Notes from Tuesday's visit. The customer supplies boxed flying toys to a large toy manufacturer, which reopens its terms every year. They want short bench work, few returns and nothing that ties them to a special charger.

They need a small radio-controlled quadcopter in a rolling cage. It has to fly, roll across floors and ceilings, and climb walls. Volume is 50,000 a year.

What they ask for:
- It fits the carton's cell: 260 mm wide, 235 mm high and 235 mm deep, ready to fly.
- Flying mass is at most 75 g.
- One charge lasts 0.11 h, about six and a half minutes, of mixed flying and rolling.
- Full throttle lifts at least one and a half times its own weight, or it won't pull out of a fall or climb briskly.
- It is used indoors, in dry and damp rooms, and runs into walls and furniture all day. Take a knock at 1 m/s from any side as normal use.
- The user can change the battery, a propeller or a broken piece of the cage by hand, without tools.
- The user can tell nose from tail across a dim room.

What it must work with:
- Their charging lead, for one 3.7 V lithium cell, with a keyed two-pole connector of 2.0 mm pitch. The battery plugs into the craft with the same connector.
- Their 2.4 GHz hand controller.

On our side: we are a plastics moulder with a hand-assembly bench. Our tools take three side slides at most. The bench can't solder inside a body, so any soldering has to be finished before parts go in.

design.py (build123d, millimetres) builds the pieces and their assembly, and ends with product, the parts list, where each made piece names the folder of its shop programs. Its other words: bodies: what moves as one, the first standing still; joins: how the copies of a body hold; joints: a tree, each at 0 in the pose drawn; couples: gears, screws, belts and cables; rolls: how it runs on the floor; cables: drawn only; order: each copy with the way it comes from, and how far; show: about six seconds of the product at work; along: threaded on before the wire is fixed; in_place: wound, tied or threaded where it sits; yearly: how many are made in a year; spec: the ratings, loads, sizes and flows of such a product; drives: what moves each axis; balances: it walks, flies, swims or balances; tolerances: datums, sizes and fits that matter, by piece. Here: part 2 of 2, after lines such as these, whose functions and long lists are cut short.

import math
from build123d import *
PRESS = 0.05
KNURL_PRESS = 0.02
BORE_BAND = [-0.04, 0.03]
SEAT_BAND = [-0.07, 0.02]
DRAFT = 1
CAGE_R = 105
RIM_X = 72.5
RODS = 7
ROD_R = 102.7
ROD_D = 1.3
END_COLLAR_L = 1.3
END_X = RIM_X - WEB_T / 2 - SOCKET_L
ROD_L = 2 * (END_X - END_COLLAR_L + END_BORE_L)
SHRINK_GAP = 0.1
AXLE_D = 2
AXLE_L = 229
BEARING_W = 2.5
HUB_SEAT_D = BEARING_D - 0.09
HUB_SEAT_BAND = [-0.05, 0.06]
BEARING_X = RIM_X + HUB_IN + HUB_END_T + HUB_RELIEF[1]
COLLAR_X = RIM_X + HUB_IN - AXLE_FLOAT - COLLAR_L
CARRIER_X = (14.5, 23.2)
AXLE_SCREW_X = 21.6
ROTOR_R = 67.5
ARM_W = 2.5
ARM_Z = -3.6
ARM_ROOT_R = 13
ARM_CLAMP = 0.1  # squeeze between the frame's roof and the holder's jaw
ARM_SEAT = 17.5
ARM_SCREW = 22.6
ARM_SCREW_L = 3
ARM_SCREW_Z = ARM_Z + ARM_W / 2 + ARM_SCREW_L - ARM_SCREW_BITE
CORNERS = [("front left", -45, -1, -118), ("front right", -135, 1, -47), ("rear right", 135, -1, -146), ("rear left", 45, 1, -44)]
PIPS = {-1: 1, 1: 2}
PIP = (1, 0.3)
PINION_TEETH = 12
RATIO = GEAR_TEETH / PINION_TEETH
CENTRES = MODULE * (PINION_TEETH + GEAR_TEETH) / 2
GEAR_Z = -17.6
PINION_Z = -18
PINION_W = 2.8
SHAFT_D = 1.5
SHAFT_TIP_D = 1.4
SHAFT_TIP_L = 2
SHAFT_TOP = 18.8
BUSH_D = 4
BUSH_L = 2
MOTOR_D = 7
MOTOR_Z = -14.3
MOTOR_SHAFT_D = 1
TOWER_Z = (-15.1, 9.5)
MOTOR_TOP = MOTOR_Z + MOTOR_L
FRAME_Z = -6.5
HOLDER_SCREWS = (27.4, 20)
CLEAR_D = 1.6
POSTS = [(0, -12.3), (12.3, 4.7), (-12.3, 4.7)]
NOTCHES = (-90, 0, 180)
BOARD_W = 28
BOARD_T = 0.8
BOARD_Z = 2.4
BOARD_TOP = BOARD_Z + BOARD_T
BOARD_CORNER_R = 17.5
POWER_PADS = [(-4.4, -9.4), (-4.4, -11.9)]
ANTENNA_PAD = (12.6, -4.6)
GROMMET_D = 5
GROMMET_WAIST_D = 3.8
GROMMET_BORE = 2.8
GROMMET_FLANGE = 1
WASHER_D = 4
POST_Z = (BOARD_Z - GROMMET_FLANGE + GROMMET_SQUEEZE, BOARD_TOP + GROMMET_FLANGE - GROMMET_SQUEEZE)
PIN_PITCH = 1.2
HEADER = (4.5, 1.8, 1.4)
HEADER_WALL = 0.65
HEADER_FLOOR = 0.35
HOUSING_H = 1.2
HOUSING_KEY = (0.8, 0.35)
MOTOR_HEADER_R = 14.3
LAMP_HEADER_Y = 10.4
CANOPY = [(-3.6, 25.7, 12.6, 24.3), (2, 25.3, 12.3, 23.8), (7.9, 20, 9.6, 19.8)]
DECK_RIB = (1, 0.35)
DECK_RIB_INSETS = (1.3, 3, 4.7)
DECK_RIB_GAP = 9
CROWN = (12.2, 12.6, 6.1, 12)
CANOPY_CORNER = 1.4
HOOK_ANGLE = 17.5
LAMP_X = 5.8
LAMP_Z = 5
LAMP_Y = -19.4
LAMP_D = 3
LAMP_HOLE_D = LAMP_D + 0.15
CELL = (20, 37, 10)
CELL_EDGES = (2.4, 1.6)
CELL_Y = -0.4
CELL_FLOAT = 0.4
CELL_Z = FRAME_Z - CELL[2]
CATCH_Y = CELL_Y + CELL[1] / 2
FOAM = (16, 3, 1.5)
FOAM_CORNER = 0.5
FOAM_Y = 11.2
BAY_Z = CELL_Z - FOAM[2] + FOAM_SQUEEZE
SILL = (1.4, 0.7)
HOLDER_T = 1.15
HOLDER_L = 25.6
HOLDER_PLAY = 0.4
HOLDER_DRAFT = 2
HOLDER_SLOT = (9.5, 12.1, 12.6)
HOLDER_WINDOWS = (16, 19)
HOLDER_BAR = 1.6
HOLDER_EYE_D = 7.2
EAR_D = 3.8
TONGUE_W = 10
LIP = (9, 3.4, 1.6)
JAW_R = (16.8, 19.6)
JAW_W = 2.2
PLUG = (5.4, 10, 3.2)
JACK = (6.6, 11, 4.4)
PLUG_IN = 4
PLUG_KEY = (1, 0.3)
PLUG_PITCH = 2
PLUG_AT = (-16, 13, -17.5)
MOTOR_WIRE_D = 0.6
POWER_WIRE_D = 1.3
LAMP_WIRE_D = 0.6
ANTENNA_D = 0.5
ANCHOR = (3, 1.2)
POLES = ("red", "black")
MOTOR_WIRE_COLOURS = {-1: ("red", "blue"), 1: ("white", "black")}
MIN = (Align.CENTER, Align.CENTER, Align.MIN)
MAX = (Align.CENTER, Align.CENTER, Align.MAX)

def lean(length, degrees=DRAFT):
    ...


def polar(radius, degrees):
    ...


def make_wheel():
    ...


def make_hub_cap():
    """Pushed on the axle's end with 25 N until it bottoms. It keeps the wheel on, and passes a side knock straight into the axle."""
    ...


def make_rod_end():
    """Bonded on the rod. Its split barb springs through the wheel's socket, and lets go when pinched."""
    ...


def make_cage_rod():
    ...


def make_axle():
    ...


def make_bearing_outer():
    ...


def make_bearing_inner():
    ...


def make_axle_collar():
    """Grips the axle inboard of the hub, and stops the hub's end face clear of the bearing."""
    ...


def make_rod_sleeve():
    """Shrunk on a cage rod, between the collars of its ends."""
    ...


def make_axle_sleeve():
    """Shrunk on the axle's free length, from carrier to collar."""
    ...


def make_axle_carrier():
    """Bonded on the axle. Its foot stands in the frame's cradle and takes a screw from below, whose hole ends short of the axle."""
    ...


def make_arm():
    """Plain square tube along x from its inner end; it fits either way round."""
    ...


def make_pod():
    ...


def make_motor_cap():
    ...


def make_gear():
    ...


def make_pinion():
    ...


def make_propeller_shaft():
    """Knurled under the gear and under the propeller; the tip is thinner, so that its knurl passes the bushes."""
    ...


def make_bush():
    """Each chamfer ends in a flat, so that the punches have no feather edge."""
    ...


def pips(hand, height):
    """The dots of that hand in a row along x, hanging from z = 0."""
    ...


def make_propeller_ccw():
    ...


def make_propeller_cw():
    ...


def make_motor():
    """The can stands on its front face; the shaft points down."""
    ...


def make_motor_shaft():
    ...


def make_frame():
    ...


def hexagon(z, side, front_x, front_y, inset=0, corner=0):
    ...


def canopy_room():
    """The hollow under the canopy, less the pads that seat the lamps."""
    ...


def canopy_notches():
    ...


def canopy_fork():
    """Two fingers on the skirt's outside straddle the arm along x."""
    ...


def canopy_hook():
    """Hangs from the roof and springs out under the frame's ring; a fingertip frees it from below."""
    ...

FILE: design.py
def make_canopy():
    shell = [hexagon(*row, corner=CANOPY_CORNER) for row in CANOPY]
    crown = [hexagon(CANOPY[2][0] - 0.2, *CROWN[1:], inset=-0.15, corner=0.6), hexagon(*CROWN, corner=0.6)]
    rings = [hexagon(0, *CANOPY[2][1:], inset=inset) - hexagon(0, *CANOPY[2][1:], inset=inset + DECK_RIB[0]) for inset in DECK_RIB_INSETS]
    fork, hook, room, notches = canopy_fork(), canopy_hook(), canopy_room(), canopy_notches()
    with BuildPart() as canopy:
        loft(shell, ruled=True)
        for z in (CANOPY[1][0], CANOPY[2][0]):
            fillet(canopy.edges().filter_by_position(Axis.Z, z - 0.01, z + 0.01), 1)
        # Chevron ribs on the deck, at each side of the crown
        with BuildSketch(Plane.XY.offset(CANOPY[2][0])):
            add(rings)
            Rectangle(2 * DECK_RIB_GAP, 2 * CANOPY[0][3], mode=Mode.SUBTRACT)
        extrude(amount=DECK_RIB[1])
        loft(crown, ruled=True)
        fillet(canopy.edges().group_by(Axis.Z)[-1], 0.35)
        with PolarLocations(0, 4, start_angle=45):
            add(fork)
        add(room, mode=Mode.SUBTRACT)
        add(notches, mode=Mode.SUBTRACT)
        for start in (HOOK_ANGLE, -HOOK_ANGLE):
            with PolarLocations(0, 2, start_angle=start):
                add(hook)
        with Locations(*[Location((side * LAMP_X, LAMP_Y + 0.3, LAMP_Z), (90, 0, 0)) for side in (1, -1)]):
            Cylinder(LAMP_HOLE_D / 2, 6, align=MIN, mode=Mode.SUBTRACT)
    return canopy.part


def holder_bay(length):
    """The room for the cell, wider toward its open top."""
    half, rise = CELL[0] / 2 + HOLDER_PLAY, FRAME_Z - BAY_Z
    with BuildPart(mode=Mode.PRIVATE) as bay:
        with BuildSketch(Plane.XZ) as section:
            Polygon((-half, BAY_Z), (half, BAY_Z), (half + lean(rise, HOLDER_DRAFT), FRAME_Z), (-half - lean(rise, HOLDER_DRAFT), FRAME_Z), align=None)
            fillet(section.vertices().group_by(Axis.Y)[0], 0.5)
        extrude(amount=length / 2, both=True)
    return bay.part


def make_battery_holder():
    bottom, bay, dots = BAY_Z - HOLDER_T, holder_bay(2 * HOLDER_L), {hand: pips(hand, PIP[1]) for hand in PIPS}
    rise, front, jaw = FRAME_Z - bottom, CELL_Y - CELL[1] / 2 - CELL_FLOAT, JAW_R[1] - JAW_R[0]
    with BuildPart() as holder:
        with BuildSketch(Plane.XY.offset(FRAME_Z)):
            Rectangle(CELL[0] + 2 * (HOLDER_PLAY + HOLDER_T + lean(rise, HOLDER_DRAFT)), HOLDER_L)
        extrude(amount=-rise, taper=HOLDER_DRAFT)
        fillet(holder.edges().group_by(Axis.Z)[0].filter_by(Axis.Y), 1.4)
        # Flange, four ears, and under each arm a jaw that the ear's screw draws against it
        with BuildSketch(Plane.XY.offset(FRAME_Z)) as flange:
            Rectangle(HOLDER_SCREWS[0] - 1, HOLDER_SCREWS[1] + EAR_D)
            with GridLocations(0, HOLDER_SCREWS[1], 1, 2):
                SlotCenterToCenter(HOLDER_SCREWS[0], EAR_D)
            with PolarLocations(sum(JAW_R) / 2, 4, start_angle=45):
                SlotCenterToCenter(jaw, EAR_D)
            with GridLocations(*HOLDER_SCREWS, 2, 2):
                Circle(CLEAR_D / 2, mode=Mode.SUBTRACT)
        extrude(amount=-HOLDER_T)
        with BuildSketch(Plane.XY.offset(FRAME_Z)):
            with PolarLocations(sum(JAW_R) / 2, 4, start_angle=45):
                SlotCenterToCenter(jaw, JAW_W)
        extrude(amount=ARM_Z - (ARM_W - ARM_CLAMP) / 2 - FRAME_Z, taper=HOLDER_DRAFT)
        for _, angle, hand, _ in CORNERS:
            with Locations(Location((*polar(JAW_R[1], angle), FRAME_Z - HOLDER_T), angle + 90)):
                add(dots[hand])
        add(bay, mode=Mode.SUBTRACT)
        # Side slots
        with BuildSketch(Plane.XY.offset(bottom)):
            with GridLocations(HOLDER_SLOT[0] + HOLDER_SLOT[1], 0, 2, 1):
                Rectangle(HOLDER_SLOT[1] - HOLDER_SLOT[0] + 0.5, HOLDER_SLOT[2])
        extrude(amount=rise, taper=DRAFT, mode=Mode.SUBTRACT)
        # Four windows round an eye
        with BuildSketch(Plane.XY.offset(bottom)) as windows:
            RectangleRounded(*HOLDER_WINDOWS, 1.6)
            Rectangle(HOLDER_BAR, HOLDER_L, mode=Mode.SUBTRACT)
            Rectangle(HOLDER_L, HOLDER_BAR, mode=Mode.SUBTRACT)
            Circle(HOLDER_EYE_D / 2 + HOLDER_BAR, mode=Mode.SUBTRACT)
            fillet([v for v in windows.vertices() if min(abs(v.X), abs(v.Y)) < HOLDER_BAR], 0.7)
            Circle(HOLDER_EYE_D / 2)
        extrude(amount=HOLDER_T, mode=Mode.SUBTRACT)
        # Tongue with the lip that stops the cell
        with BuildSketch(Plane.XY.offset(bottom)):
            with Locations((0, front - LIP[2])):
                RectangleRounded(TONGUE_W, -front - HOLDER_WINDOWS[1] / 2, 1, align=(Align.CENTER, Align.MIN))
        extrude(amount=HOLDER_T)
        with BuildSketch(Plane.XZ.offset(-front)) as lip:
            with Locations((0, BAY_Z)):
                Trapezoid(LIP[0], LIP[1], 70, align=(Align.CENTER, Align.MIN))
            fillet(lip.vertices().group_by(Axis.Y)[-1], 3)
        extrude(amount=LIP[2])
        # A sill at the mouth leads the cell up on to the foam.
        with BuildSketch(Plane.YZ.offset(-FOAM[0] / 2)):
            with Locations((HOLDER_L / 2, BAY_Z)):
                Polygon((-1, -HOLDER_T), (SILL[0], -HOLDER_T), (SILL[0], 0), (0.5, SILL[1]), (0, SILL[1]), (0, 0), (-1, 0), align=None)
        extrude(amount=FOAM[0])
    return holder.part


def make_battery():
    """A soft pouch, rounded at both ends."""
    with BuildPart() as cell:
        Box(*CELL, align=MIN)
        fillet(cell.edges().filter_by(Axis.Y), CELL_EDGES[0])
        fillet(cell.faces().filter_by(Axis.Y).edges(), CELL_EDGES[1])
    return cell.part


def make_battery_plug():
    """Points to -y from the jack's mouth; a rib keys it."""
    with BuildPart() as plug:
        with Locations((0, PLUG[1] / 2 - PLUG_IN, 0)):
            Box(*PLUG)
        with Locations((0, -PLUG_IN / 2, PLUG[2] / 2)):
            Box(PLUG_KEY[0], PLUG_IN, PLUG_KEY[1], align=MIN)
    return plug.part


def make_battery_jack():
    with BuildPart() as jack:
        with Locations((0, -JACK[1] / 2, 0)):
            Box(*JACK)
        chamfer(jack.edges().filter_by(Axis.Y), 0.3)
        Box(PLUG[0] - PRESS, 2 * PLUG_IN, PLUG[2] - PRESS, mode=Mode.SUBTRACT)
        Box(PLUG_KEY[0] + 0.1, 2 * PLUG_IN, PLUG[2] / 2 + PLUG_KEY[1] + 0.05, align=MIN, mode=Mode.SUBTRACT)
    return jack.part


def make_lead_anchor():
    """A spot of hot-melt glue under the board takes the pull off the power leads' solder joints."""
    with BuildPart() as anchor:
        with BuildSketch():
            SlotCenterPoint((Vector(POWER_PADS[0]) + Vector(POWER_PADS[1])) / 2, POWER_PADS[0], ANCHOR[0])
        extrude(amount=-ANCHOR[1])
        fillet(anchor.edges().group_by(Axis.Z)[0], 0.5)
        with Locations(*POWER_PADS):
            Cylinder(POWER_WIRE_D / 2 + 0.02, ANCHOR[1], align=MAX, mode=Mode.SUBTRACT)
    return anchor.part


def make_board():
    """The corners are cut off for the motor leads; a grommet slides into each of three notches."""
    with BuildPart() as board:
        with BuildSketch():
            Rectangle(BOARD_W, BOARD_W)
            Rectangle(2 * BOARD_CORNER_R, 2 * BOARD_CORNER_R, rotation=45, mode=Mode.INTERSECT)
            for (x, y), angle in zip(POSTS, NOTCHES):
                with Locations(Location((x, y), angle)):
                    SlotCenterPoint((GROMMET_D, 0), (0, 0), GROMMET_WAIST_D, mode=Mode.SUBTRACT)
        extrude(amount=BOARD_T)
    return board.part


def make_grommet():
    """Drawn free; post and screw squeeze its flanges by 15%. The board touches nothing else."""
    with BuildPart() as grommet:
        Cylinder(GROMMET_D / 2, BOARD_T + 2 * GROMMET_FLANGE)
        Cylinder(GROMMET_D / 2, BOARD_T, mode=Mode.SUBTRACT)
        Cylinder(GROMMET_WAIST_D / 2, BOARD_T)
        Cylinder(GROMMET_BORE / 2, BOARD_T + 2 * GROMMET_FLANGE, mode=Mode.SUBTRACT)
        rims = grommet.edges().group_by(Axis.Z)
        fillet(rims[0] + rims[-1], 0.2)
    return grommet.part


def housing_outline(poles, grow=0):
    """The plug seen from above; a key on each side lets it in one way only."""
    length, width = HEADER[0] - HEADER_WALL, HEADER[1] + poles * PIN_PITCH - 2 * HEADER_WALL + grow
    with BuildSketch(Plane.XY.offset(HEADER_FLOOR), mode=Mode.PRIVATE) as outline:
        with Locations((HEADER_WALL / 2, 0)):
            Rectangle(length, width)
        with Locations((length / 4, 0)):
            Rectangle(HOUSING_KEY[0], width + HOUSING_KEY[1])
    return outline.sketch


def header(poles):
    room = housing_outline(poles, -PRESS)
    with BuildPart() as socket:
        Box(HEADER[0], HEADER[1] + poles * PIN_PITCH, HEADER[2], align=MIN)
        extrude(room, HEADER[2], mode=Mode.SUBTRACT)
    return socket.part


def housing(poles):
    outline = housing_outline(poles)
    with BuildPart() as plug:
        extrude(outline, HOUSING_H)
    return plug.part


def make_motor_socket():
    return header(2)


def make_motor_plug():
    return housing(2)


def make_lamp_socket():
    return header(4)


def make_lamp_plug():
    return housing(4)


def make_damping_pad():
    """Drawn free; the cell squeezes it by a third, and then neither rattles nor slides under 5 N."""
    with BuildPart() as pad:
        with BuildSketch():
            RectangleRounded(FOAM[0], FOAM[1], FOAM_CORNER)
        extrude(amount=FOAM[2])
    return pad.part


def make_lamp():
    """A 3 mm leaded lamp, flange on z = 0."""
    with BuildPart() as lamp:
        Cylinder(LAMP_D / 2, 5.16, align=MIN)
        fillet(lamp.edges().group_by(Axis.Z)[-1], LAMP_D / 2 - 0.01)
        Cylinder(1.9, 1, align=MIN)
        with GridLocations(2.5, 0, 2, 1):
            Box(0.5, 0.5, 4, align=MAX)
    return lamp.part


def tapping_screw(d, length, flat_end=False, washer=0):
    """Pan head with a cross recess."""
    head, high = 0.96 * d, 0.83 * d
    tip, taper = (0.36 * d, 0.14 * d) if flat_end else (0.1 * d, 0.8 * d)
    with BuildPart() as screw:
        with BuildSketch(Plane.XZ):
            Polygon((0, -length), (tip, -length), (d / 2, -length + taper), (d / 2, 0), (head, 0), (head, 0.55 * high), (0.68 * head, high), (0, high), align=None)
        revolve(axis=Axis.Z)
        if washer:
            Cylinder(washer / 2, 0.3 * high, align=MIN)
        with Locations((0, 0, high)):
            with PolarLocations(0, 2, angular_range=180):
                Box(head, 0.2 * d, 0.45 * high, align=MAX, mode=Mode.SUBTRACT)
    return screw.part


def make_screw():
    return tapping_screw(1.4, 4)


def make_board_screw():
    return tapping_screw(1.2, 4, washer=WASHER_D)


def make_arm_screw():
    """A set screw, driven to a torque: its flat end presses the arm's closed wall while its head is still clear of the boss. It can't reach the wires."""
    return tapping_screw(1.2, ARM_SCREW_L, flat_end=True)


CORE = Pos(0, 0, CAGE_R)
ARMS = [CORE * Rot(0, 0, angle) for _, angle, _, _ in CORNERS]
PODS = [arm * Pos(ROTOR_R, 0, 0) for arm in ARMS]
MOTORS = [pod * Pos(-CENTRES, 0, 0) for pod in PODS]
BLADES = [pod * Rot(0, 0, blade - angle) for pod, (_, angle, _, blade) in zip(PODS, CORNERS)]
# Each side of the cage has its z outward along the axle and its x up.
SIDES = [CORE * Location(Plane((0, 0, 0), x_dir=(0, 0, 1), z_dir=(side, 0, 0))) for side in (1, -1)]
SOCKETS = [[side * Rot(0, 0, way * k * 360 / RODS) * Pos(ROD_R, 0, 0) for k in range(RODS)] for side, way in zip(SIDES, (1, -1))]
UPSIDE_DOWN = Rot(180, 0, 0)
MOTOR_HEADERS = [arm * Pos(MOTOR_HEADER_R, 0, BOARD_TOP) for arm in ARMS]
LAMP_HEADER = CORE * Pos(0, LAMP_HEADER_Y, BOARD_TOP) * Rot(0, 0, -90)

if __name__ == "__main__":
    wheel, rod, rod_end, collar = make_wheel(), make_cage_rod(), make_rod_end(), make_axle_collar()
    rod_sleeve, axle_sleeve = make_rod_sleeve(), make_axle_sleeve()
    bearing_outer, bearing_inner, hub_cap, carrier = make_bearing_outer(), make_bearing_inner(), make_hub_cap(), make_axle_carrier()
    arm, pod, cap, bush, motor, motor_shaft = make_arm(), make_pod(), make_motor_cap(), make_bush(), make_motor(), make_motor_shaft()
    pinion, gear, shaft, cw, ccw = make_pinion(), make_gear(), make_propeller_shaft(), make_propeller_cw(), make_propeller_ccw()
    screw, board_screw, arm_screw, lamp = make_screw(), make_board_screw(), make_arm_screw(), make_lamp()
    pad, grommet, motor_socket, motor_plug = make_damping_pad(), make_grommet(), make_motor_socket(), make_motor_plug()
    assembly = Compound(children=[
        CORE * make_frame(),  # Frame-1
        CORE * make_canopy(),  # Canopy-1
        CORE * make_battery_holder(),  # Battery holder-1
        CORE * Pos(0, CELL_Y, CELL_Z) * make_battery(),  # Battery-1
        CORE * Pos(PLUG_AT) * make_battery_plug(),  # Battery plug-1
        CORE * Pos(PLUG_AT) * make_battery_jack(),  # Battery jack-1
        CORE * Pos(0, 0, BOARD_Z) * make_lead_anchor(),  # Lead anchor-1
        CORE * Pos(0, 0, BOARD_Z) * make_board(),  # Board-1
        *[CORE * Pos(x, y, BOARD_Z + BOARD_T / 2) * grommet for x, y in POSTS],  # Grommet
        *[CORE * Pos(x, y, POST_Z[1]) * board_screw for x, y in POSTS],  # Board screw
        *[place * motor_socket for place in MOTOR_HEADERS],  # Motor socket
        *[place * motor_plug for place in MOTOR_HEADERS],  # Motor plug
        LAMP_HEADER * make_lamp_socket(),  # Lamp socket-1
        LAMP_HEADER * make_lamp_plug(),  # Lamp plug-1
        *[CORE * Pos(0, side * FOAM_Y, BAY_Z) * pad for side in (1, -1)],  # Damping pad
        *[CORE * Pos(side * LAMP_X, LAMP_Y + 1, LAMP_Z) * Rot(90, 0, 0) * lamp for side in (1, -1)],  # Lamp
        *[CORE * Pos(0, 0, FRAME_Z - HOLDER_T) * place * UPSIDE_DOWN * screw for place in GridLocations(*HOLDER_SCREWS, 2, 2)],  # Screw
        SIDES[0] * make_axle(),  # Axle-1
        *[side * Pos(0, 0, CARRIER_X[1] + SHRINK_GAP) * axle_sleeve for side in SIDES],  # Axle sleeve
        *[CORE * place * carrier for place in PolarLocations(0, 2)],  # Axle carrier
        *[CORE * Pos(side * AXLE_SCREW_X, 0, FRAME_Z) * UPSIDE_DOWN * screw for side in (1, -1)],  # Axle screw
        *[side * Pos(0, 0, BEARING_X) * bearing_inner for side in SIDES],  # Bearing inner ring
        *[side * Pos(0, 0, BEARING_X) * bearing_outer for side in SIDES],  # Bearing outer ring
        *[side * Pos(0, 0, COLLAR_X) * collar for side in SIDES],  # Axle collar
        *[side * Pos(0, 0, RIM_X) * hub_cap for side in SIDES],  # Hub cap
        *[side * Pos(0, 0, RIM_X) * wheel for side in SIDES],  # Wheel
        *[socket * rod for socket in SOCKETS[0]],  # Cage rod
        *[socket * Pos(0, 0, END_COLLAR_L + SHRINK_GAP - END_X) * rod_sleeve for socket in SOCKETS[0]],  # Rod sleeve
        *[socket * Pos(0, 0, END_X) * rod_end for side in SOCKETS for socket in side],  # Rod end
        *[place * Pos(ARM_ROOT_R, 0, ARM_Z) * arm for place in ARMS],  # Arm
        *[place * pod for place in PODS],  # Pod
        *[place * Pos(-ARM_SCREW, 0, ARM_SCREW_Z) * arm_screw for place in PODS],  # Arm screw
        *[place * Pos(0, 0, z) * bush for z in (TOWER_Z[0], TOWER_Z[1] - BUSH_L) for place in PODS],  # Bush
        *[place * Pos(0, 0, MOTOR_Z) * motor for place in MOTORS],  # Motor
        *[place * Pos(0, 0, MOTOR_Z) * motor_shaft for place in MOTORS],  # Motor shaft
        *[place * Pos(0, 0, PINION_Z) * Rot(0, 0, 180 / PINION_TEETH) * pinion for place in MOTORS],  # Pinion
        *[place * cap for place in MOTORS],  # Motor cap
        *[place * gear for place in PODS],  # Gear
        *[place * shaft for place in PODS],  # Propeller shaft
        BLADES[0] * cw,  # Front propeller CW-1
        BLADES[1] * ccw,  # Front propeller CCW-1
        BLADES[2] * cw,  # Rear propeller CW-1
        BLADES[3] * ccw,  # Rear propeller CCW-1
    ])


def spot(place, *point):
    return [round(v, 3) for v in (place * Pos(*point)).position]


def way(place, *direction):
    return [round(b - a, 3) for a, b in zip(spot(place, 0, 0, 0), spot(place, *direction))]


def wire(place, diameter, colour, points):
    """A wire in the core, through (point, direction) pairs given in that place."""
    return {"d": diameter, "finish": f"{colour} plastic", "through": [["core", spot(place, *p), way(place, *d)] for p, d in points]}


def motor_wire(arm, hand, side):
    """From the motor's end cap, under the hood, down the well, through the arm, up the frame's window and round the board's corner to its plug."""
    motor, y, run, bend, pin = ROTOR_R - CENTRES, side * 0.33, ARM_Z - 0.5, 2.05, side * PIN_PITCH / 2
    inner, outer, plug, entry = ARM_ROOT_R - 0.3, ROTOR_R - ARM_SEAT + 0.5, MOTOR_HEADER_R + HEADER[0] / 2, BOARD_TOP + HEADER_FLOOR + HOUSING_H / 2
    well, under = outer + bend, run + 2 * bend
    return wire(arm, MOTOR_WIRE_D, MOTOR_WIRE_COLOURS[hand][side > 0], [
        ((motor - 0.6, side * 1.2, MOTOR_TOP), (0, 0, 1)), (((motor - 0.6 + well) / 2, side * 0.8, MOTOR_TOP + 2.4), (-1, 0, 0)), ((well, y, MOTOR_TOP), (0, 0, -1)),
        ((well, y, run + bend), (0, 0, -1)), ((outer, y, run), (-1, 0, 0)), ((inner, y, run), (-1, 0, 0)), ((inner - bend, y, run + bend), (0, 0, 1)), ((inner, y, under), (1, 0, 0)),
        ((plug + 0.8, pin, under), (1, 0, 0)), ((plug + 0.8 + bend, pin, (under + entry) / 2), (0, 0, 1)), ((plug + 0.8, pin, entry), (-1, 0, 0)), ((plug, pin, entry), (-1, 0, 0))])


def power_wire(k):
    """From the board out over the frame's ring and back along the holder to the jack: it passes through no hole, and comes off with the board."""
    (x, y), (jack_x, jack_y, z), bend = POWER_PADS[k], PLUG_AT, 4.2
    pole, tail, over, gap = jack_x + (k - 0.5) * PLUG_PITCH, jack_y - JACK[1], BOARD_Z - bend, k * 1.5
    return wire(CORE, POWER_WIRE_D, POLES[k], [
        ((x, y, BOARD_Z), (0, 0, -1)), ((x - 2.5, y - 3.4, over), (-0.6, -0.8, 0)), ((-9, -16 - 1.3 * gap, over), (-0.6, -0.8, 0)), ((-12, -19.4 - gap, over - bend - gap / 2), (-0.3, 0, -1)),
        ((-12.8, -15, over - 2 * bend - gap), (-0.1, 1, -0.1)), ((pole, tail, z), (0, 1, 0))])


def battery_wire(k):
    """Leaves the cell's corner beside the catch; its loop lets the plug be drawn out with the cell in place."""
    x, y, z = PLUG_AT
    pole, start, top, tail = x + (k - 0.5) * PLUG_PITCH, -CELL[0] / 2 + CELL_EDGES[0] + k * 1.5, CELL_Z + CELL[2] / 2, y + PLUG[1] - PLUG_IN
    return wire(CORE, POWER_WIRE_D, POLES[k], [
        ((start, CATCH_Y, top), (0, 1, 0)), ((start, tail + 2, top), (0, 1, 0)), (((start + pole) / 2, tail + 7.5 + k, (top + z) / 2), (pole - start, 0, z - top)), ((pole, tail + 2, z), (0, -1, 0)), ((pole, tail, z), (0, -1, 0))])


def lamp_wire(k):
    """From a lamp's leg, in an arch under the crown, to the plug."""
    pin, side = (1.5 - k) * PIN_PITCH, 1 if k < 2 else -1
    lead, entry, plug = side * LAMP_X + (-1.25 if k % 2 else 1.25), BOARD_TOP + HEADER_FLOOR + HOUSING_H / 2, LAMP_HEADER_Y - HEADER[0] / 2
    return wire(CORE, LAMP_WIRE_D, POLES[k % 2], [
        ((lead, LAMP_Y + 5, LAMP_Z), (0, 1, 0)), ((lead, -9, LAMP_Z + 0.7), (0, 1, 0.3)), (((lead + pin) / 2, -1.5, CROWN[0] - 2.2), (0, 1, 0)), ((pin, 3.2, LAMP_Z + 1.8), (0, 0.5, -1)), ((pin, plug, entry), (0, 1, 0))])


def antenna():
    x, y = ANTENNA_PAD
    z = BOARD_TOP + 2.6
    return wire(CORE, ANTENNA_D, "grey", [((x, y, BOARD_TOP), (0, 0, 1)), ((x, y + 2.6, z), (0, 1, 0)), ((x, 6, z), (0, 1, 0)), ((7.5, 15, z), (-0.7, 0.7, 0)), ((0, 17.5, z), (-1, 0, 0))])


def put(copies, direction=None, travel=None):
    return {"put": copies, **({"from": direction, "travel": travel} if direction else {})}


def pod_steps(n):
    """The drive of corner n, built aside on its arm. The motor's crimped leads are drawn through the open well and the loose arm, and clicked into their plug before the cap goes on."""
    inward = way(ARMS[n - 1], -1, 0, 0)
    return {"group": f"drive {n}", "steps": [
        put([f"Pod-{n}"]), put([f"Bush-{n}"], DOWN, 15), put([f"Bush-{n + 4}"], UP, 6),
        {"group": f"motor {n}", "steps": [put([f"Motor-{n}", f"Motor shaft-{n}"]), put([f"Pinion-{n}"], DOWN, 6)]}, put([f"@motor {n}"], UP, 30),
        {"group": f"spindle {n}", "steps": [put([f"Propeller shaft-{n}"]), put([f"Gear-{n}"], UP, 38)]}, put([f"@spindle {n}"], DOWN, 45),
        put([f"Arm-{n}"], inward, 12), put([f"Arm screw-{n}"], UP, 6), put([f"Motor cap-{n}"], UP, 16), put([PROPELLERS[n - 1]], UP, 10)]}


def made(folder, material, finish):
    return {"folder": folder, "material": material, "finish": finish}


def held(band, *points):
    """Bores held to that band, each named by a point on its skin."""
    return {"features": [{"at": list(point), "size": band} for point in points]}


def small_screw(kind, length, grams):
    thread = {"male": True, "d": 1.2, "pitch": -0.4, "from": [0, 0, 0], "to": [0, 0, -length]}
    return {"bought": f"{kind} 1.2x{length}", "material": "steel", "finish": "zinc steel", "grams": grams, "threads": [thread]}


UP, DOWN, RIGHT, LEFT = [0, 0, 1], [0, 0, -1], [1, 0, 0], [-1, 0, 0]
ORANGE, BLACK, WHITE, CREAM = "#ff9a1e plastic", "black plastic", "white plastic", "#e8e4d0 plastic"
TWO, THREE, FOUR, SEVEN = range(1, 3), range(1, 4), range(1, 5), range(1, RODS + 1)
PROPELLERS = ["Front propeller CW-1", "Front propeller CCW-1", "Rear propeller CW-1", "Rear propeller CCW-1"]
CONNECTORS = [*(("Motor", n) for n in FOUR), ("Lamp", 1)]
ROTORS = [f"{name} rotor" for name, _, _, _ in CORNERS]
ARMATURES = [f"{name} motor" for name, _, _, _ in CORNERS]
MOTOR_NAME = "coreless DC motor 0716, 3.7 V, 1.5 A at full load, 4.6 A stalled, 55000 rpm unloaded, knurled 1.0 shaft; two clockwise (red and blue leads), two anticlockwise (white and black leads)"
BEARING_NAME = "miniature ball bearing MR52-2RS 2x5x2.5"


def spin(turns):
    return {rotor: hand * 360 * turns for rotor, (_, _, hand, _) in zip(ROTORS, CORNERS)}


product = {
    "name": "Quadcopter in a rolling cage",
    "yearly": 50000,
    "pieces": {
        "Frame": made("frame", "ABS", BLACK),
        "Canopy": made("canopy", "ABS", BLACK),
        "Battery holder": made("battery_holder", "ABS", BLACK),
        "Board": made("board", "FR4", "green"),
        "Damping pad": made("damping_pad", "foam", "dark grey foam"),
        "Wheel": made("wheel", "PP", ORANGE),
        "Rod end": made("rod_end", "PA6", BLACK),
        "Axle collar": made("axle_collar", "TPU", BLACK),
        "Hub cap": made("hub_cap", "TPU", ORANGE),
        "Axle carrier": made("axle_carrier", "ABS", BLACK),
        "Arm": made("arm", "aluminium 6063-T6", "aluminium"),
        "Pod": made("pod", "PA6", BLACK),
        "Motor cap": made("motor_cap", "PA6", BLACK),
        "Bush": made("bush", "sintered bronze", "bronze"),
        "Pinion": made("pinion", "PA6", WHITE),
        "Gear": made("gear", "acetal (POM)", WHITE),
        "Propeller shaft": made("propeller_shaft", "stainless steel 304", "stainless steel"),
        "Front propeller CW": made("propeller_cw", "PA6", ORANGE),
        "Front propeller CCW": made("propeller_ccw", "PA6", ORANGE),
        "Rear propeller CW": made("propeller_cw", "PA6", BLACK),
        "Rear propeller CCW": made("propeller_ccw", "PA6", BLACK),
        "Cage rod": {"bought": f"pultruded carbon rod {ROD_D} x {ROD_L:.0f}", "material": "carbon fibre", "finish": BLACK, "grams": 0.28},
        "Axle": {"bought": f"pultruded carbon rod {AXLE_D} x {AXLE_L}, centreless ground to e8 (1.972 to 1.986)", "material": "carbon fibre", "finish": BLACK, "grams": 1.1},
        "Rod sleeve": {"bought": "thin-wall polyolefin heat-shrink tube 1.5, for a 1.3 rod", "material": "TPE", "finish": BLACK, "grams": 0.13},
        "Axle sleeve": {"bought": "thin-wall polyolefin heat-shrink tube 2.5, for a 2.0 rod", "material": "TPE", "finish": BLACK, "grams": 0.12},
        "Bearing inner ring": {"bought": BEARING_NAME, "material": "steel", "finish": "steel", "grams": 0.05},
        "Bearing outer ring": {"bought": BEARING_NAME, "material": "steel", "finish": "blackened steel", "grams": 0.14},
        "Motor": {"bought": MOTOR_NAME, "material": "steel", "finish": "nickel", "grams": 2.7},
        "Motor shaft": {"bought": MOTOR_NAME, "material": "steel", "finish": "steel", "grams": 0.11},
        "Battery": {"bought": "LiPo pouch cell 102035, 3.7 V 450 mAh 25C, with 10 A protection board", "finish": "#d5d5da plastic", "grams": 12.5},
        "Battery plug": {"bought": "battery connector plug BT2.0, 2 poles, keyed, 9 A, 15 A peak", "material": "PA6", "finish": CREAM, "grams": 0.2},
        "Battery jack": {"bought": "battery connector socket BT2.0, 2 poles, keyed, 9 A, 15 A peak", "material": "PA6", "finish": CREAM, "grams": 0.3},
        "Motor socket": {"bought": "connector header Pico-EZmate 78171-0002, 2 poles, keyed, 2.5 A", "material": "PA6", "finish": BLACK, "grams": 0.03},
        "Motor plug": {"bought": "connector plug Pico-EZmate 78172-0002, 2 poles, keyed, 2.5 A", "material": "PA6", "finish": WHITE, "grams": 0.02},
        "Lamp socket": {"bought": "connector header Pico-EZmate 78171-0004, 4 poles, keyed, 2 A", "material": "PA6", "finish": BLACK, "grams": 0.05},
        "Lamp plug": {"bought": "connector plug Pico-EZmate 78172-0004, 4 poles, keyed, 2 A", "material": "PA6", "finish": WHITE, "grams": 0.04},
        "Lamp": {"bought": "LED 3", "finish": "#e0141e plastic"},
        "Screw": {"bought": "TAPPING 1.4x4"},
        "Axle screw": {"bought": "TAPPING 1.4x4"},
        "Board screw": small_screw("washer-head tapping screw PWA", 4, 0.08),
        "Arm screw": small_screw("flat-end tapping screw PB", ARM_SCREW_L, 0.05),
        "Grommet": {"bought": f"silicone damping grommet {GROMMET_BORE} x {GROMMET_WAIST_D} x {GROMMET_D}, 40 Shore A", "material": "silicone", "finish": "grey rubber", "grams": 0.03},
        "Lead anchor": {"bought": "hot-melt glue", "material": "TPE", "finish": CREAM, "grams": 0.02},  # EVA
    },
    "tolerances": {
        **{name[:-2]: held(BORE_BAND, ((SHAFT_TIP_D - KNURL_PRESS) / 2, 0, SHAFT_TOP - SHAFT_TIP_L / 2)) for name in PROPELLERS},
        "Wheel": held(HUB_SEAT_BAND, (HUB_SEAT_D / 2, 0, BEARING_X - RIM_X + BEARING_W / 2)),
        "Gear": held(BORE_BAND, ((SHAFT_D - KNURL_PRESS) / 2, 0, GEAR_Z)),
        "Pinion": held(BORE_BAND, ((MOTOR_SHAFT_D - KNURL_PRESS) / 2, 0, PINION_W / 2)),
        "Pod": held(SEAT_BAND, ((MOTOR_D - PRESS) / 2 - CENTRES, 0, MOTOR_Z + 1), *(((BUSH_D - KNURL_PRESS) / 2, 0, z) for z in (TOWER_Z[0] + BUSH_L / 2, TOWER_Z[1] - BUSH_L / 2))),
    },
    "bodies": {
        "core": ["Frame-1"],
        "cage": ["Wheel-1", "Wheel-2", "Bearing outer ring-1", "Bearing outer ring-2", *(f"Cage rod-{n}" for n in SEVEN), *(f"Rod sleeve-{n}" for n in SEVEN), *(f"Rod end-{n}" for n in range(1, 2 * RODS + 1))],
        **{ROTORS[n - 1]: [f"Propeller shaft-{n}", f"Gear-{n}", PROPELLERS[n - 1]] for n in FOUR},
        **{ARMATURES[n - 1]: [f"Motor shaft-{n}", f"Pinion-{n}"] for n in FOUR},
    },
    # Bushes, pinions, gears and propellers are pressed on knurls; the holder clamps each arm's root, a screw its outer end, and the cap each motor.
    # Carbon and lamps are bonded with cyanoacrylate. Hub caps, wheels and collars pull off; under canopy and board, two screws free the axle with its carriers.
    "joins": [
        *([f"{a}-{n}", f"{b}-{n}", "press"] for n in FOUR for a, b in (("Arm", "Pod"), ("Bush", "Pod"), ("Motor", "Pod"), ("Pinion", "Motor shaft"), ("Gear", "Propeller shaft"))),
        *([f"Bush-{n + 4}", f"Pod-{n}", "press"] for n in FOUR),
        *([f"Arm-{n}", "Frame-1", "press"] for n in FOUR),
        *([PROPELLERS[n - 1], f"Propeller shaft-{n}", "press"] for n in FOUR),
        *([f"Motor cap-{n}", f"Pod-{n}", "snap"] for n in FOUR),
        ["Canopy-1", "Frame-1", "snap"],
        *([f"Lamp-{n}", "Canopy-1", "glue"] for n in (1, 2)),
        *([f"Axle carrier-{n}", "Axle-1", "glue"] for n in TWO),
        *([f"Axle sleeve-{n}", "Axle-1", "press"] for n in TWO),  # shrunk on, like the rods' sleeves
        *([f"Rod sleeve-{n}", f"Cage rod-{n}", "press"] for n in SEVEN),
        *([f"{name}-{n}", "Axle-1", "press"] for name in ("Axle collar", "Hub cap") for n in TWO),
        *([f"Bearing outer ring-{n}", f"Wheel-{n}", "press"] for n in TWO),
        *([f"Rod end-{n + RODS * side}", f"Cage rod-{n}", "glue"] for side in (0, 1) for n in SEVEN),
        *([f"Rod end-{n + RODS * side}", f"Wheel-{side + 1}", "snap"] for side in (0, 1) for n in SEVEN),
        *([f"Damping pad-{n}", "Battery holder-1", "glue"] for n in TWO),  # by its self-adhesive back
        ["Lead anchor-1", "Board-1", "glue"],
        *([f"{name} socket-{n}", "Board-1", "solder"] for name, n in CONNECTORS),
        *([f"{name} plug-{n}", f"{name} socket-{n}", "press"] for name, n in CONNECTORS),
        ["Battery-1", "Frame-1", "snap"],
        ["Battery plug-1", "Battery jack-1", "press"],  # a hand mates and parts them; the contacts' friction holds
    ],
    "joints": [
        {"name": "cage", "type": "hinge", "on": "core", "moves": "cage", "at": spot(CORE, 0, 0, 0), "axis": RIGHT},
        *({"name": name, "type": "hinge", "on": "core", "moves": name, "at": spot(place, 0, 0, 0), "axis": UP} for name, place in zip(ROTORS + ARMATURES, PODS + MOTORS)),
    ],
    "couples": [{"follows": ARMATURES[n - 1], "drive": ROTORS[n - 1], "ratio": -RATIO, "between": [f"Pinion-{n}", f"Gear-{n}"]} for n in FOUR],
    # A motor gives 0.55 mN m at its lasting 1 A and 0.88 at the limit of 1.5 A; gears and bushes pass on 88%.
    "drives": [{"joint": ROTORS[n - 1], "by": [f"Motor-{n}", f"Motor shaft-{n}"], "rated": 0.002, "peak": 0.0033, "speed": 51000, "brake": False} for n in FOUR],
    "balances": True,
    "rolls": {"along": [0, -1, 0], "wheels": [["cage", "Wheel-1"], ["cage", "Wheel-2"]]},

    # Rail VBAT: the cell, 3.7 V, 2.7 A in hover and 6 A with all four motors at their limit, through the 9 A plug and jack and two 22 AWG wires to J1. Pulling the plug stops everything.
    # Rail +3V0: regulator U4, 3.0 V, 40 mA, for controller U1, radio U2 (antenna wire on J8) and inertial sensor U3, all on the board.
    # Motors, 0.81 ohm: low-side switches Q1 to Q4 with flyback diodes, from sockets J2 to J5 by two 28 AWG wires through each arm.
    # Pole 1, VBAT, takes the red or the white lead. A motor's hand, seen from its shaft's end, is its propeller's: clockwise at J2 and J4, anticlockwise at J3 and J5.
    # Blocked or starting, a motor would draw 4.6 A. U1 reads each one's shunt (R13 to R16, 21 milliohm) every millisecond, holds it to 1.5 A by the pulse width,
    # and stops all four when one stays at the limit below half duty for 0.3 s, which warms its can by 1 K.
    # U1 starts the motors only on the hand controller's command, and stops them on command. When its signal is lost, U1 lets the craft sink before it stops them.
    # Lamps, 5 mA each: an output of U1, through R9 and R10, socket J6 and two wires each. There is no brake, encoder or fan.
    "cables": [*(motor_wire(arm, hand, side) for arm, (_, _, hand, _) in zip(ARMS, CORNERS) for side in (1, -1)), *(lead(k) for lead in (power_wire, battery_wire) for k in (0, 1)), *(lamp_wire(k) for k in range(4)), antenna()],
    "order": [
        put(["Frame-1"]),
        # Each drive comes with its plug, which goes up through the frame's window ahead of the arm.
        *(step for n in FOUR for step in (pod_steps(n), put([f"@drive {n}"], DOWN, 30))),
        {"group": "bay", "steps": [put(["Battery holder-1"]), put(["Damping pad-1", "Damping pad-2"], UP, 12)]},
        put(["@bay"], DOWN, 15),
        put([f"Screw-{n}" for n in FOUR], DOWN, 12),
        # The axle is built aside in a jig that spaces its carriers.
        {"group": "axle", "steps": [
            put(["Axle-1"]), *(put([f"{name}-{n}"], side, 110) for name in ("Axle carrier", "Axle sleeve") for n, side in zip(TWO, (RIGHT, LEFT)))]},
        put(["@axle"], UP, 12),
        put(["Axle screw-1", "Axle screw-2"], DOWN, 8),
        # The board comes with its sockets, antenna and power leads soldered on; nothing is soldered in the frame.
        {"group": "controller", "steps": [
            put(["Board-1"]), put([f"{name} socket-{n}" for name, n in CONNECTORS], UP, 5), {"put": ["Lead anchor-1"], "in_place": "poured"},
            *(put([f"Grommet-{n}"], way(Rot(0, 0, angle), 1, 0, 0), 6) for n, angle in zip(THREE, NOTCHES))]},
        put(["@controller"], UP, 12),
        put(["Battery jack-1"], DOWN, 10),
        put([f"Board screw-{n}" for n in THREE], UP, 8),
        put([f"{name} plug-{n}" for name, n in CONNECTORS], UP, 5),
        {"group": "lid", "steps": [put(["Canopy-1"]), {"put": ["Lamp-1", "Lamp-2"], "path": [[0, 6, 0], [0, 0, -15]]}]},
        put(["@lid"], UP, 20),
        *(step for n, side in zip(TWO, (RIGHT, LEFT)) for step in (
            put([f"Axle collar-{n}"], side, 15), {"group": f"wheel {n}", "steps": [put([f"Wheel-{n}"]), put([f"Bearing inner ring-{n}", f"Bearing outer ring-{n}"], side, 12)]})),
        put(["@wheel 1"], RIGHT, 55),
        put(["Hub cap-1"], RIGHT, 10),
        *(step for n in SEVEN for step in ({"group": f"rod {n}", "steps": [put([f"Cage rod-{n}"]), put([f"Rod sleeve-{n}"], RIGHT, 140), put([f"Rod end-{n}"], RIGHT, 10), put([f"Rod end-{n + RODS}"], LEFT, 10)]}, put([f"@rod {n}"], LEFT, 15))),
        put(["@wheel 2"], LEFT, 55),
        put(["Hub cap-2"], LEFT, 10),
        put(["Battery-1"], [0, 1, 0], 45),
        put(["Battery plug-1"], [0, 1, 0], 8),
    ],
    "show": [
        {"move": spin(2), "seconds": 1.5, "steady": True},
        {"light": True, "seconds": 0.5},
        {"move": {**spin(7), "roll": 400}, "seconds": 2.5, "steady": True},
        {"move": {**spin(11), "roll": 0}, "seconds": 2, "steady": True},
    ],
    # The load is a rotor's full thrust.
    "spec": {"grams": 72, "size": [233, 210, 210], "volts": 3.7, "watts": 13, "run_hours": 0.11,
             "loads": [{"on": "Propeller shaft-1", "newtons": 0.3, "way": UP}]},
}
